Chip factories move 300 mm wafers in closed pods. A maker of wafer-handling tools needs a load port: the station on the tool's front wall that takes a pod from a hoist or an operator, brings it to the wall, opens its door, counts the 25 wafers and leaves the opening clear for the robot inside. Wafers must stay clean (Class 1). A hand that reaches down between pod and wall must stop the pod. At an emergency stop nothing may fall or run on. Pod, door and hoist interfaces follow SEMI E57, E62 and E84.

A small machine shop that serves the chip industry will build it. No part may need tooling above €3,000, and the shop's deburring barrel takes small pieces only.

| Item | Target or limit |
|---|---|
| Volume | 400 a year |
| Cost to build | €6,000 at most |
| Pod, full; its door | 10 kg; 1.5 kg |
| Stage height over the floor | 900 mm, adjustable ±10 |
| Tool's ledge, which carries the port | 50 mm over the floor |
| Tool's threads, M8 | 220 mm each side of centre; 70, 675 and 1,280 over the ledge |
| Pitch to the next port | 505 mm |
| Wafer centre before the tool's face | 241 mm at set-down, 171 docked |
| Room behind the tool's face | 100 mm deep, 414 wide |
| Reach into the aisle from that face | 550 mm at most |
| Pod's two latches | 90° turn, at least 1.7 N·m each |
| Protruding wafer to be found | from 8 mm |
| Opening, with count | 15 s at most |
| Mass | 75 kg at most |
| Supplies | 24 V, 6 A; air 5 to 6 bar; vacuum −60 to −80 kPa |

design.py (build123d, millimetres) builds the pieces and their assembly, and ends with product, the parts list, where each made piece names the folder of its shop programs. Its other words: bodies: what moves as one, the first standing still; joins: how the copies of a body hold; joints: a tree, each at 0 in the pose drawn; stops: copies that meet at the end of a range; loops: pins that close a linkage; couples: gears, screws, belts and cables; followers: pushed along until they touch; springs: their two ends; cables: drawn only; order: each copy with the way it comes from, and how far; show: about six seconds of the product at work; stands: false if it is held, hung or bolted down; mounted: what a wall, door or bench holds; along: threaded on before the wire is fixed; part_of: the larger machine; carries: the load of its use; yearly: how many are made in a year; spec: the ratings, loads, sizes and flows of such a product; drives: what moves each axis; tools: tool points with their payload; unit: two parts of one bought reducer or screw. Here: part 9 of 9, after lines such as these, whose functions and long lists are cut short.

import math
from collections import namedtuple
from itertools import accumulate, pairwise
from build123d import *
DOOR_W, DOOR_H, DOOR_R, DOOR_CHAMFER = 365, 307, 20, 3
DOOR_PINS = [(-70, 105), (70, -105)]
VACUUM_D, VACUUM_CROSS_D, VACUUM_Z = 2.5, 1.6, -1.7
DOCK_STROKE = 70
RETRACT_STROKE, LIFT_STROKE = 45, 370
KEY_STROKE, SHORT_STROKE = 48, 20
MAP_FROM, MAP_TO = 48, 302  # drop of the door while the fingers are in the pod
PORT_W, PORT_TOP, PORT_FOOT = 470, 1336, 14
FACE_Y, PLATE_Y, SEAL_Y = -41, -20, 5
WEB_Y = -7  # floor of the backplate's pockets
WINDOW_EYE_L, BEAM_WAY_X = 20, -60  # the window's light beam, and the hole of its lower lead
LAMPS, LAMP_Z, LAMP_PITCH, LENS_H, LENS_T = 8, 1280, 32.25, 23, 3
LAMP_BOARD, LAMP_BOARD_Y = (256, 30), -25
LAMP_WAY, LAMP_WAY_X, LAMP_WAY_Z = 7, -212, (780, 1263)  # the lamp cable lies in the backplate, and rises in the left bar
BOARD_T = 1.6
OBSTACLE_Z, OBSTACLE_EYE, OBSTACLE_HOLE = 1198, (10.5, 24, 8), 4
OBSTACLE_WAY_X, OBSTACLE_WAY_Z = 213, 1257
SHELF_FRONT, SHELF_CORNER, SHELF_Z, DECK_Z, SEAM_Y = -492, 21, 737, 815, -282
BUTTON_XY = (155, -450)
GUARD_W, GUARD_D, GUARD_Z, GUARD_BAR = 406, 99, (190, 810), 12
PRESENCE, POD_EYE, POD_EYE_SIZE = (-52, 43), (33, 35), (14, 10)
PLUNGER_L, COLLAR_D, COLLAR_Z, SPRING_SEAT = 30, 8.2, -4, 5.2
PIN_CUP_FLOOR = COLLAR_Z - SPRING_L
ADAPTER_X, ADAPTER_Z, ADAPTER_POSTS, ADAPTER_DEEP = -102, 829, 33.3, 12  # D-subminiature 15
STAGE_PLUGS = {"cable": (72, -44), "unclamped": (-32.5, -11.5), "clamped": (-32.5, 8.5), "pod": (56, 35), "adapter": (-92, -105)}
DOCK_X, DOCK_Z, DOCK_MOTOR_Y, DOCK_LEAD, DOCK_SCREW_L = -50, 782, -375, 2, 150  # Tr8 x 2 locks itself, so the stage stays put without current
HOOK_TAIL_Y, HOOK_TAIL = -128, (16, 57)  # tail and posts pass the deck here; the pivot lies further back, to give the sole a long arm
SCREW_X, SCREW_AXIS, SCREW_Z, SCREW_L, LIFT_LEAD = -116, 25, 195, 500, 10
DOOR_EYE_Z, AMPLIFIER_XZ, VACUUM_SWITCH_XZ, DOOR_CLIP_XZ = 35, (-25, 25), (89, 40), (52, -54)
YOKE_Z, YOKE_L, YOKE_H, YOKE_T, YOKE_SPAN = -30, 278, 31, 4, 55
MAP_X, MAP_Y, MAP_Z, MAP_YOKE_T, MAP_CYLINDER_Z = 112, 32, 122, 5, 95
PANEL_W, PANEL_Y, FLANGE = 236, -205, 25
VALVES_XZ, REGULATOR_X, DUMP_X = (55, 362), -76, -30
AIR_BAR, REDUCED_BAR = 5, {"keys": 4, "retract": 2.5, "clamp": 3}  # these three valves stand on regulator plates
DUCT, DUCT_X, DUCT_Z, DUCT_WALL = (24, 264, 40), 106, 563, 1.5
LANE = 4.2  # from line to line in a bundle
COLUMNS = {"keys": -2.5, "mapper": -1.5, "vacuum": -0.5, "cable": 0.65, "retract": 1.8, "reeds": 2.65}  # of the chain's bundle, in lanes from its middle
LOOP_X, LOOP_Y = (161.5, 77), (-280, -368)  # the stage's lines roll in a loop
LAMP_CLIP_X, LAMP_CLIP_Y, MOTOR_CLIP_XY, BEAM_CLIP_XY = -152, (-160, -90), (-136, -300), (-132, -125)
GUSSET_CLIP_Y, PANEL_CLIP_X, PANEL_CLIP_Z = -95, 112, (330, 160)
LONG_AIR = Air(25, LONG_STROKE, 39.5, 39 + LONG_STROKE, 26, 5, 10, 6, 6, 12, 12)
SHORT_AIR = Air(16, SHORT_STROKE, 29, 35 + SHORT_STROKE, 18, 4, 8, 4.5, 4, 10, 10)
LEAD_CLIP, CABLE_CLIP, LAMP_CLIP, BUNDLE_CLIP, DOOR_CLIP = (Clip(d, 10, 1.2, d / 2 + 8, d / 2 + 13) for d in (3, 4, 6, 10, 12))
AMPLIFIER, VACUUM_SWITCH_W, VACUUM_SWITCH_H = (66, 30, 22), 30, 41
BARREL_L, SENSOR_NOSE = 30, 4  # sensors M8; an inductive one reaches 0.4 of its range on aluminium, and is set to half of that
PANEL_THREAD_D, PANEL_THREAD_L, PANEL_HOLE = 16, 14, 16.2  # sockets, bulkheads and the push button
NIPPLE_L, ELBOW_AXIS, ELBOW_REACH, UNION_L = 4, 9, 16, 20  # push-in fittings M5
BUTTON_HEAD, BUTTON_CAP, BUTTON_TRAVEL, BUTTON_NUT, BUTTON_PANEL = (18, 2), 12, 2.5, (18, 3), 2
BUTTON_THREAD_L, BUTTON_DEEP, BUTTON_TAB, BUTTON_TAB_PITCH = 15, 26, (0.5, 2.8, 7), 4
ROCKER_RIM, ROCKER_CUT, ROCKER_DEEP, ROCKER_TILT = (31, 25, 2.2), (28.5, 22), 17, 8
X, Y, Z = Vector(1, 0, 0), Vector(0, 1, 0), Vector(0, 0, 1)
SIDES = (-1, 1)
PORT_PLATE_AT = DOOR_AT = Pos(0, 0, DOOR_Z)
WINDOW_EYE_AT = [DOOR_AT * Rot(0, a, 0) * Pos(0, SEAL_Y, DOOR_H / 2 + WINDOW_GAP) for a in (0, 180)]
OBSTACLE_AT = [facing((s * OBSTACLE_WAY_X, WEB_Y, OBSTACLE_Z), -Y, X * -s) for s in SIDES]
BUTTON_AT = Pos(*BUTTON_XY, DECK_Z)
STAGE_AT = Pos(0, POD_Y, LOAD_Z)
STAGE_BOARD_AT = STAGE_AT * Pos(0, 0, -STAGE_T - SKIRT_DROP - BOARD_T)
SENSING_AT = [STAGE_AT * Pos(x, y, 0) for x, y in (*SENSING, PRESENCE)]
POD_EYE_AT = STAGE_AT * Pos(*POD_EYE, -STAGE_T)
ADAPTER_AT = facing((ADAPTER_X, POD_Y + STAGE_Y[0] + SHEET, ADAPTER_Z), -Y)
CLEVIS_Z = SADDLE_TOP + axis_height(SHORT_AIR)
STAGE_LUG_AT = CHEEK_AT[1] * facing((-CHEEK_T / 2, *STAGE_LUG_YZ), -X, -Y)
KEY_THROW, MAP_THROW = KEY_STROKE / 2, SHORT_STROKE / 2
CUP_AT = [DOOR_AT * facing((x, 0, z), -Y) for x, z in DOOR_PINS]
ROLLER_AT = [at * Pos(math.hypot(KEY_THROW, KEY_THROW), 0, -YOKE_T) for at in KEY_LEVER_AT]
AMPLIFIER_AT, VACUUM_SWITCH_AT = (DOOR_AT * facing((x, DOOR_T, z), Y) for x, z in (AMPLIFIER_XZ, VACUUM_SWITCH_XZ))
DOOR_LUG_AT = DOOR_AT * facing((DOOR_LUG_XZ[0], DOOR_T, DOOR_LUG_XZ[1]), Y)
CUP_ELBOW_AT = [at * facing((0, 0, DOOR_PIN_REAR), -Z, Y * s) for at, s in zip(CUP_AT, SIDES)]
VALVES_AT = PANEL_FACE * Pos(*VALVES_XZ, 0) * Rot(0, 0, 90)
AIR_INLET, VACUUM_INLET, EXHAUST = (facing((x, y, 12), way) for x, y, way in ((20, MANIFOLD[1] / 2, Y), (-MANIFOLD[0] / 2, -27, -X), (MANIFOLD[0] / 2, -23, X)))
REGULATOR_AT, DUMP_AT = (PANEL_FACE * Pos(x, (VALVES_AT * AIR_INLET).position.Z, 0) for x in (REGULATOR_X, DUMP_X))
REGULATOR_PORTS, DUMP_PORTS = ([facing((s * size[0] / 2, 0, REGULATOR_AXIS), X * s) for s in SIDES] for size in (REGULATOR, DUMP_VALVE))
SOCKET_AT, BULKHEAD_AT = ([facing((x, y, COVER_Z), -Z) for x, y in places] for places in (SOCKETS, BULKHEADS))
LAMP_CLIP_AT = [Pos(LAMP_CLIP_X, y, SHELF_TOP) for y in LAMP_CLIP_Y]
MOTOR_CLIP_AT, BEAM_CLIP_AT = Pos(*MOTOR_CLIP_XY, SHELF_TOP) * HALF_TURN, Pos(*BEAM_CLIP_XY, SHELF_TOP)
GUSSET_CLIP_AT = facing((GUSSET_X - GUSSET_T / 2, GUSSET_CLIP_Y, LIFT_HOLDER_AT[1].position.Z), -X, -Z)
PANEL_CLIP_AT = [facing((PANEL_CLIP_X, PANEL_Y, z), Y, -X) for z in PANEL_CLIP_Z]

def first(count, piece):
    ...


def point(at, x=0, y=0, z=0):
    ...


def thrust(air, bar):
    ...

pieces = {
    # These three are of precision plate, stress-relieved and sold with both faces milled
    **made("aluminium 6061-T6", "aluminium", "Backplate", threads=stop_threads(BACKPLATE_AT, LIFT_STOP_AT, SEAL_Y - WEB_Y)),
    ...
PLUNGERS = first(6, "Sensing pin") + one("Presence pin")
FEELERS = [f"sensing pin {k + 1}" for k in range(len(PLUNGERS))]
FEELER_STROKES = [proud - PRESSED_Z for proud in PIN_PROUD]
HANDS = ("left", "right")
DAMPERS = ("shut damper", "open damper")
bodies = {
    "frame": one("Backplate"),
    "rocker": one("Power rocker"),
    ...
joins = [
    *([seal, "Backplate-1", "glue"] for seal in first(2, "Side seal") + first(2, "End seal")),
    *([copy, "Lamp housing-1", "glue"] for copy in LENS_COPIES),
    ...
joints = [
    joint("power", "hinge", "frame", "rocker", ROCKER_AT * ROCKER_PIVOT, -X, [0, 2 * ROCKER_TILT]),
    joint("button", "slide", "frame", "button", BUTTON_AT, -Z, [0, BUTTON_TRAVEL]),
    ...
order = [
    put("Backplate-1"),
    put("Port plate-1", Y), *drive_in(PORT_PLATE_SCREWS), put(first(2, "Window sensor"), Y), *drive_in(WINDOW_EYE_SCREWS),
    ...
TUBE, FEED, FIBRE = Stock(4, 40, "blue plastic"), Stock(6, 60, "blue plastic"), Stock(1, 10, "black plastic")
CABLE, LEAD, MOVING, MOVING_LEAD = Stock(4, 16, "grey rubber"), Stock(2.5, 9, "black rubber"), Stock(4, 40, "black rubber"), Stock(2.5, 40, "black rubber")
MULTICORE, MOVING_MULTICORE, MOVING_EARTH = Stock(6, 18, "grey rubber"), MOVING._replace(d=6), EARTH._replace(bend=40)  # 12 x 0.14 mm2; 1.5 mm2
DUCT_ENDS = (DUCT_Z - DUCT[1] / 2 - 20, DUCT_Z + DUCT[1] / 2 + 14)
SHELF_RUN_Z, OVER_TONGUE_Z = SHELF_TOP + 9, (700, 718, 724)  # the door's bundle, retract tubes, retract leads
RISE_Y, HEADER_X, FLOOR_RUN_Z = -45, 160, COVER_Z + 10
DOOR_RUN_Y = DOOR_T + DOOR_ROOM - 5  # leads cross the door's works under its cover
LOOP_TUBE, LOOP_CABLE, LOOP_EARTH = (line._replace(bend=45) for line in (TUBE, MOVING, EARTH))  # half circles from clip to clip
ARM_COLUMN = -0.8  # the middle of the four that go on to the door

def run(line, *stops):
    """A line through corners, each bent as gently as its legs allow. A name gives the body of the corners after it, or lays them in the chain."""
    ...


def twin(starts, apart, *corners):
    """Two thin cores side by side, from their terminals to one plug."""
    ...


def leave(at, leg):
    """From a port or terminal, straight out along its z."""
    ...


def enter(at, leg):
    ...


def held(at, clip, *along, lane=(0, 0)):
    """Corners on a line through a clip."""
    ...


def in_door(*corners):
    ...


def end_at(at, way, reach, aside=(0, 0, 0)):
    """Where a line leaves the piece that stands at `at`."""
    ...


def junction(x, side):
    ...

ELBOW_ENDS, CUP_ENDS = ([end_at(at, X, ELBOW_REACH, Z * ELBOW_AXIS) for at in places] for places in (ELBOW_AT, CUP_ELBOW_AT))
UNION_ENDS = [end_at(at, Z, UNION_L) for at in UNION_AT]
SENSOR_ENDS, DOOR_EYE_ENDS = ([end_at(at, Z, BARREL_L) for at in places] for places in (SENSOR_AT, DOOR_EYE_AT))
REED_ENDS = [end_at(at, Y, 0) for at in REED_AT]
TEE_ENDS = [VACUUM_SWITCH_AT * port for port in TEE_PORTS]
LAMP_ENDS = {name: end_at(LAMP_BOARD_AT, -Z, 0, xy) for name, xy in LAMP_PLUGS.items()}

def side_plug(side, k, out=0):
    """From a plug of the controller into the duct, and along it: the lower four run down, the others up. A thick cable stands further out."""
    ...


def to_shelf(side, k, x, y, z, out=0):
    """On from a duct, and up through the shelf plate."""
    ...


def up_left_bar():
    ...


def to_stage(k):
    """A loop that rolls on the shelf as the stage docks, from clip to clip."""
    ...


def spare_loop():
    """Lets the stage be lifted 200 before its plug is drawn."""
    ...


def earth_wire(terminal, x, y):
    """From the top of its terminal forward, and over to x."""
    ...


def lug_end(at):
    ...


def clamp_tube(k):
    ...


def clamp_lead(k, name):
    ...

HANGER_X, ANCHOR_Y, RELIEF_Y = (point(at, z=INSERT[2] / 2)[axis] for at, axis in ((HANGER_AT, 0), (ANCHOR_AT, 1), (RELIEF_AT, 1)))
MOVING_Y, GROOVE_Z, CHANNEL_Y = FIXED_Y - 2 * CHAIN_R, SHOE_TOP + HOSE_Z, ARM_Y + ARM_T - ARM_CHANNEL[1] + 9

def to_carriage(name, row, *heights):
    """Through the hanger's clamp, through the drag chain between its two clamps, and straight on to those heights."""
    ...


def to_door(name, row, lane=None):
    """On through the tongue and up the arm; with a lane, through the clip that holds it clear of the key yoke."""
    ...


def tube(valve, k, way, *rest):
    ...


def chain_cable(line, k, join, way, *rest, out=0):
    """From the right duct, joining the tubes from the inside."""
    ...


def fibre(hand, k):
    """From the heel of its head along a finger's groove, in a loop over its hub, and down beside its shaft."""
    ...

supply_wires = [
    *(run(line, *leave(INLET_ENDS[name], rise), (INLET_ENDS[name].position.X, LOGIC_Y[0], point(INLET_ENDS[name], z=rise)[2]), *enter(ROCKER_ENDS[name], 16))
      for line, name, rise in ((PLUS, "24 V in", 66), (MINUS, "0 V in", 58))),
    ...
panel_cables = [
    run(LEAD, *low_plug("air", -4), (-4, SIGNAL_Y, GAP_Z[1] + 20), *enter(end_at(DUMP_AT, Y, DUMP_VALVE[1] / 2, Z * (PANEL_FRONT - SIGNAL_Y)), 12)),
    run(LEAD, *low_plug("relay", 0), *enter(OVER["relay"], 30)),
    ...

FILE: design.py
frame_leads = [
    run(MULTICORE, *to_shelf(-1, 4, LAMP_CLIP_X, -215, SHELF_RUN_Z, 6), *held(LAMP_CLIP_AT[0], LAMP_CLIP, -15, 85), *up_left_bar(),
        point(LAMP_ENDS["cable"], -8.5, 0, 8.5), point(LAMP_ENDS["cable"])),
    *(run(LEAD, *leave(end_at(at, Y * -s, OBSTACLE_EYE[1] / 2, Z * 2), OBSTACLE_WAY_Z - OBSTACLE_Z - OBSTACLE_EYE[1] / 2),
          (s * HEADER_X, WEB_Y - 1.5, LAMP_Z), *enter(LAMP_ENDS[name], 16.5))
      for s, at, name in zip(SIDES, OBSTACLE_AT, ("receiver", "sender"))),
    run(LEAD, *to_shelf(-1, 5, BEAM_CLIP_AT.position.X, -206, SHELF_RUN_Z), *held(BEAM_CLIP_AT, LEAD_CLIP, -55, 35),
        *((BEAM_WAY_X, y, LAMP_WAY_Z[0]) for y in (RISE_Y, SEAL_Y + 2)),
        *enter(end_at(WINDOW_EYE_AT[1], Z, WINDOW_EYE_L, Y * 2), 25)),
    run(LEAD, *leave(LAMP_ENDS["window"], 13), *((-36, LAMP_BOARD_Y + 13, LAMP_Z + s * 12) for s in SIDES),
        *((0, y, LAMP_Z + 7) for y in (LAMP_BOARD_Y + 13, SEAL_Y + 2)), point(WINDOW_EYE_AT[0], 0, 2, WINDOW_EYE_L)),
    *twin([leave(end_at(BUTTON_AT, -Z, BUTTON_DEEP + BUTTON_TAB[2], X * s * BUTTON_TAB_PITCH), 26 + s) for s in SIDES], (1.1, 0.6, -1.1),
          *((x, BUTTON_XY[1] + y, SHELF_RUN_Z) for x, y in ((40, 0), (40, 30), (146, 30))), (146, LOOP_Y[0] - 10, SHELF_RUN_Z),
          *to_shelf(1, 5, 133, -229, SHELF_RUN_Z)[::-1]),
    *(run(LEAD, *to_shelf(1, 6 + k, point(end, z=10)[0], y, end.position.Z), *enter(end, 10)) for k, (end, y) in enumerate(zip(SENSOR_ENDS, (-230, -203)))),
    run(LEAD, *side_plug(1, 8), (135, -238, 700), (146, -200, 701), *held(GUSSET_CLIP_AT, LEAD_CLIP, 80, -54), point(SENSOR_ENDS[3])),
    run(LEAD, *side_plug(1, 0)[:3], *((x, y, DUCT_ENDS[0] - 11) for x, y in ((DUCT_X, -236), (PANEL_W / 2 + 6, -236), (PANEL_W / 2 + 6, PANEL_Y + 7))),
        *held(PANEL_CLIP_AT[0], LEAD_CLIP, 30, FLOOR_RUN_Z - PANEL_CLIP_Z[0]), (*point(SENSOR_ENDS[2], z=8.5)[:2], FLOOR_RUN_Z), *enter(SENSOR_ENDS[2], 8.5)),
]
stage_lines = [
    *(clamp_tube(k) for k in (0, 1)),
    run(LOOP_CABLE, *to_shelf(1, 4, 144, -218, 790), *to_stage(2), *spare_loop(), *enter(end_at(STAGE_BOARD_AT, -Z, 0, STAGE_PLUGS["cable"]), 15)),
    run(LOOP_EARTH, *earth_wire("frame earth", 104, -242), (104, -242, 400), (100, -222, 425), (100, -222, 716), (136, -208, 726), (136, -208, 778),
        *to_stage(3), *enter(lug_end(STAGE_LUG_AT), 20)),
    *(clamp_lead(k, name) for k, name in enumerate(("unclamped", "clamped"))),
    run(LEAD, "stage", *leave(end_at(POD_EYE_AT, X, POD_EYE_SIZE[0] / 2, Z * -7), 16), point(STAGE_BOARD_AT, *STAGE_PLUGS["pod"], BOARD_T)),
    run(LEAD, "stage", *leave(end_at(ADAPTER_AT, -Z, ADAPTER_DEEP, (10, 2)), 34.5), point(STAGE_BOARD_AT, *STAGE_PLUGS["adapter"], BOARD_T)),
]
carriage_lines = [
    *(tube("retract", k, to_carriage("retract", k, OVER_TONGUE_Z[1]), *enter(end, OVER_TONGUE_Z[1] - end.position.Z)) for k, end in enumerate(ELBOW_ENDS[1::-1])),
    *(chain_cable(MOVING_LEAD, 2 - k, (-6, -16 - 6 * k, -30), to_carriage("reeds", k, OVER_TONGUE_Z[2]), *enter(end, OVER_TONGUE_Z[2] - end.position.Z))
      for k, end in enumerate(REED_ENDS[3:1:-1])),
]
door_lines = [
    *(tube("keys", k, to_door("keys", k), *in_door((x, CHANNEL_Y + (ARM_COLUMN - COLUMNS["keys"]) * LANE, -DOOR_H / 2)), *enter(end, x - end.position.X))
      for k, (end, x) in enumerate(zip(ELBOW_ENDS[2:], (9, 14)))),
    *(tube("mapper", k, to_door("mapper", k, k), *enter(UNION_ENDS[3 - k], 32)) for k in (0, 1)),
    tube("vacuum", 0, to_door("vacuum", 1, 2), *enter(TEE_ENDS[0], 18)),
    run(TUBE, "door", *leave(TEE_ENDS[1], TEE_ENDS[1].position.X - DOOR_PINS[0][0]), point(CUP_ENDS[0])),
    run(TUBE, "door", *leave(TEE_ENDS[2], 30), *in_door((84, 36, -45)), *enter(CUP_ENDS[1], 14)),
    chain_cable(MOVING_MULTICORE, 3, (-15, -8, -28), to_door("cable", 0.5, 4), *enter(end_at(AMPLIFIER_AT, X, AMPLIFIER[0] / 2, Z * 8), 42), out=9),
    run(MOVING_EARTH, *earth_wire("inlet earth", 108, -238), (108, -219, 322), (108, -219, VALVES_XZ[1]), (HANGER_X - LANE / 2, -214, VALVES_XZ[1]),
        *to_door("vacuum", 0, 3), *in_door((44, 33, -6)), *enter(lug_end(DOOR_LUG_AT), 10)),
    *(run(LEAD, "door", *leave(end, DOOR_RUN_Y - BARREL_L), *in_door((s * 108, DOOR_RUN_Y, 14), (AMPLIFIER_XZ[0] + s * 56, DOOR_RUN_Y, 14)),
          *enter(end_at(AMPLIFIER_AT, X * s, AMPLIFIER[0] / 2, (0, 10, 19)), 8))
      for s, end in zip(SIDES, DOOR_EYE_ENDS)),
    *(run(LEAD, "door", *leave(end, 5), *in_door((end.position.X, 40, -40), (into.position.X, 40, -16)), *enter(into, 10))
      for end, into in zip(REED_ENDS[4:6], (junction(-28, -1), junction(-20, -1)))),
    *(run(LEAD, "door", *leave(end, 8), *in_door((end.position.X - 8, DOOR_RUN_Y - 2, 118), (into.position.X, DOOR_RUN_Y - 2, 85)), *enter(into, 20))
      for end, into in zip(REED_ENDS[6:], (junction(22, 1), junction(12, 1)))),
    *(fibre(hand, k) for hand in (0, 1) for k in (0, 1)),
    run(LEAD, "door", point(end_at(VACUUM_SWITCH_AT, -X, VACUUM_SWITCH_W / 2, (0, 6, 8))), point(end_at(AMPLIFIER_AT, X, AMPLIFIER[0] / 2, (0, -9, 8)))),
]

feeds = [
    run(FEED, *leave(end_at(BULKHEAD_AT[0], -Z, PANEL_THREAD_L), 100), *enter(REGULATOR_AT * REGULATOR_PORTS[0], 64)),
    run(FEED, point(REGULATOR_AT * REGULATOR_PORTS[1]), point(DUMP_AT * DUMP_PORTS[0])),
    run(FEED, *leave(DUMP_AT * DUMP_PORTS[1], 10), *enter(VALVES_AT * AIR_INLET, 10)),
    run(FEED, *leave(end_at(BULKHEAD_AT[1], -Z, PANEL_THREAD_L), 32), *enter(VALVES_AT * VACUUM_INLET, 125)),
]
cables = supply_wires + panel_cables + frame_leads + stage_lines + carriage_lines + door_lines + feeds

product = {
    "name": "300 mm wafer load port",
    "yearly": 400,
    "pieces": pieces,
    "bodies": bodies,
    "joins": joins,
    "joints": joints,
    "stops": [
        # Dock and lift are stopped by their motors, half a millimetre before these buffers
        *({"joint": "dock", "at": at, "between": ["Dock saddle-1", f"Stop sleeve-{k}"]} for k, at in ((1, -DOCK_STROKE), (2, 0))),
        *({"joint": "lift", "at": at, "between": ["Lift slide-1", f"Stop sleeve-{k}"]} for k, at in ((3, -LIFT_STROKE), (4, 0))),
        *({"joint": "retract", "at": at, "between": ["Retract shoe-1", f"Shock absorber-{k}"]} for k, at in ((1, 0), (2, RETRACT_STROKE))),
        *({"joint": "unlatch", "at": at, "between": ["Key yoke-1", f"Stop screw-{k}"]} for k, at in ((1, 0), (2, KEY_STROKE))),
        *({"joint": body, "at": at, "between": [PLUNGERS[k], other]} for k, body in enumerate(FEELERS)
          for at, other in ((0, "Stage plate-1"), (-FEELER_STROKES[k], f"Pin cup-{k + 1}"))),
    ],
    "loops": [
        {"type": "slot", "between": ["hook", "clamp rod"], "at": [0, HOOK_TAIL_Y, CLEVIS_Z], "axis": [1, 0, 0], "along": [0, 0, -1]},
        *({"type": "slot", "between": ["key yoke", f"{hand} roller"], "at": point(at, z=YOKE_T / 2), "axis": [0, 1, 0], "along": [0, 0, 1]}
          for hand, at in zip(HANDS, ROLLER_AT)),
        *({"type": "slot", "between": ["mapper yoke", f"{hand} finger"],
           "at": point(DOOR_AT, s * MAP_X + MAP_THROW, MAP_Y + s * MAP_THROW, MAP_Z + MAP_YOKE_T / 2), "axis": [0, 0, 1], "along": [0, 1, 0]}
          for hand, s in zip(HANDS, SIDES)),
    ],
    "couples": [
        {"follows": "dock screw", "drive": "dock", "ratio": -360 / DOCK_LEAD, "between": ["Dock screw-1", "Dock nut-1"], "unit": True},
        {"follows": "lift screw", "drive": "lift", "ratio": -360 / LIFT_LEAD, "between": ["Ball screw-1", "Ball nut-1"], "unit": True},
        {"follows": "lift rotor", "drive": "lift screw", "between": ["Motor pulley-1", "Screw pulley-1"], "belt": "Lift belt-1"},
    ],
    "followers": [{"joint": body, "between": [rod, "Retract shoe-1"], "toward": 1} for body, rod in zip(DAMPERS, first(2, "Shock absorber rod"))],
    "springs": [{"copy": f"Pin spring-{k + 1}", "from": ["stage", point(at, z=PIN_CUP_FLOOR)], "to": [FEELERS[k], point(at, z=COLLAR_Z)]}
                for k, at in enumerate(SENSING_AT)],
    # Both steppers at 900 rpm: the lift's gives a third of its holding torque; the dock's is driven at 0.6 A, so that it stalls on a hand.
    # Cylinders pull at their valve's pressure, and push for the peak.
    "drives": [
        {"joint": "dock", "by": ["Dock motor-1", "Dock screw-1"], "rated": 80, "peak": 150, "speed": 30},
        {"joint": "clamp", "by": ["Short cylinder-1", "Short cylinder rod-1"], **thrust(SHORT_AIR, REDUCED_BAR["clamp"]), "speed": 50},
        {"joint": "unlatch", "by": ["Key cylinder-1", "Key cylinder rod-1"], **thrust(LONG_AIR, REDUCED_BAR["keys"]), "speed": 85},
        {"joint": "retract", "by": ["Retract cylinder-1", "Retract cylinder rod-1"], **thrust(LONG_AIR, REDUCED_BAR["retract"]), "speed": 60},
        {"joint": "lift", "by": ["Lift motor-1", "Lift motor shaft-1"], "rated": 330, "peak": 650, "speed": 150, "brake": True},
        {"joint": "mapper", "by": ["Short cylinder-2", "Short cylinder rod-2"], **thrust(SHORT_AIR, AIR_BAR), "speed": 40},
    ],
    "tools": [{"on": "Stage plate-1", "at": point(STAGE_AT), "payload_kg": 10}, {"on": "Port door-1", "at": point(DOOR_AT), "payload_kg": 1.5}],
    "carries": [{"on": first(3, "Kinematic pin"), "newtons": 265}],  # a full pod and the clamp
    "cables": cables,
    "order": order,
    "show": [
        {"move": {"power": 2 * ROCKER_TILT}, "seconds": 0.2},
        {"move": {"dock": -DOCK_STROKE, "clamp": -SHORT_STROKE}, "seconds": 0.7},
        {"move": {"button": BUTTON_TRAVEL, **{body: -stroke for body, stroke in zip(FEELERS, FEELER_STROKES)}}, "seconds": 0.2},
        {"move": {"button": 0, "clamp": 0}, "seconds": 0.4},
        {"move": {"dock": 0}, "seconds": 0.7},
        {"move": {"unlatch": KEY_STROKE}, "seconds": 0.5},
        {"move": {"retract": RETRACT_STROKE}, "seconds": 0.6},
        {"move": {"lift": -MAP_FROM}, "seconds": 0.4},
        {"move": {"mapper": SHORT_STROKE}, "seconds": 0.4},
        {"move": {"lift": -MAP_TO}, "seconds": 1.4},
        {"move": {"mapper": 0}, "seconds": 0.4},
        {"move": {"lift": -LIFT_STROKE}, "seconds": 0.5},
    ],
    "stands": False,
    "mounted": ["Backplate-1"],  # by six M8 bolts that come with the tool
    "part_of": "equipment front end module",
    "spec": {
        "size": [PORT_W, SEAL_Y + GUARD_D - SHELF_FRONT, PORT_TOP],
        "grams": 58000,
        "mates": [["Stage plate-1", "load port", point(STAGE_AT), [0, 0, 1]], ["Port door-1", "port door", point(DOOR_AT), [0, -1, 0]]],
        "wafer": 300, "volts": 24, "watts": 90, "range_c": [15, 30],
        # A pod's door that jams takes the retract cylinder's push, here at the full 5 bar; one latch that sticks, all of the key cylinder's at mid turn.
        "loads": [{"on": "Port door-1", "newtons": 245, "way": list(Y), "at": point(DOOR_AT)},
                  *({"joint": f"{hand} key", "newton_metres": 6.7} for hand in HANDS)],
        "flows": [{"of": "air", "bar": -0.8, "in": point(cup, 0, 3.5, VACUUM_Z), "out": point(at, ELBOW_REACH - 2, 0, ELBOW_AXIS), "bore": 1.5}
                  for cup, at in zip(CUP_AT, CUP_ELBOW_AT)],
    },
}
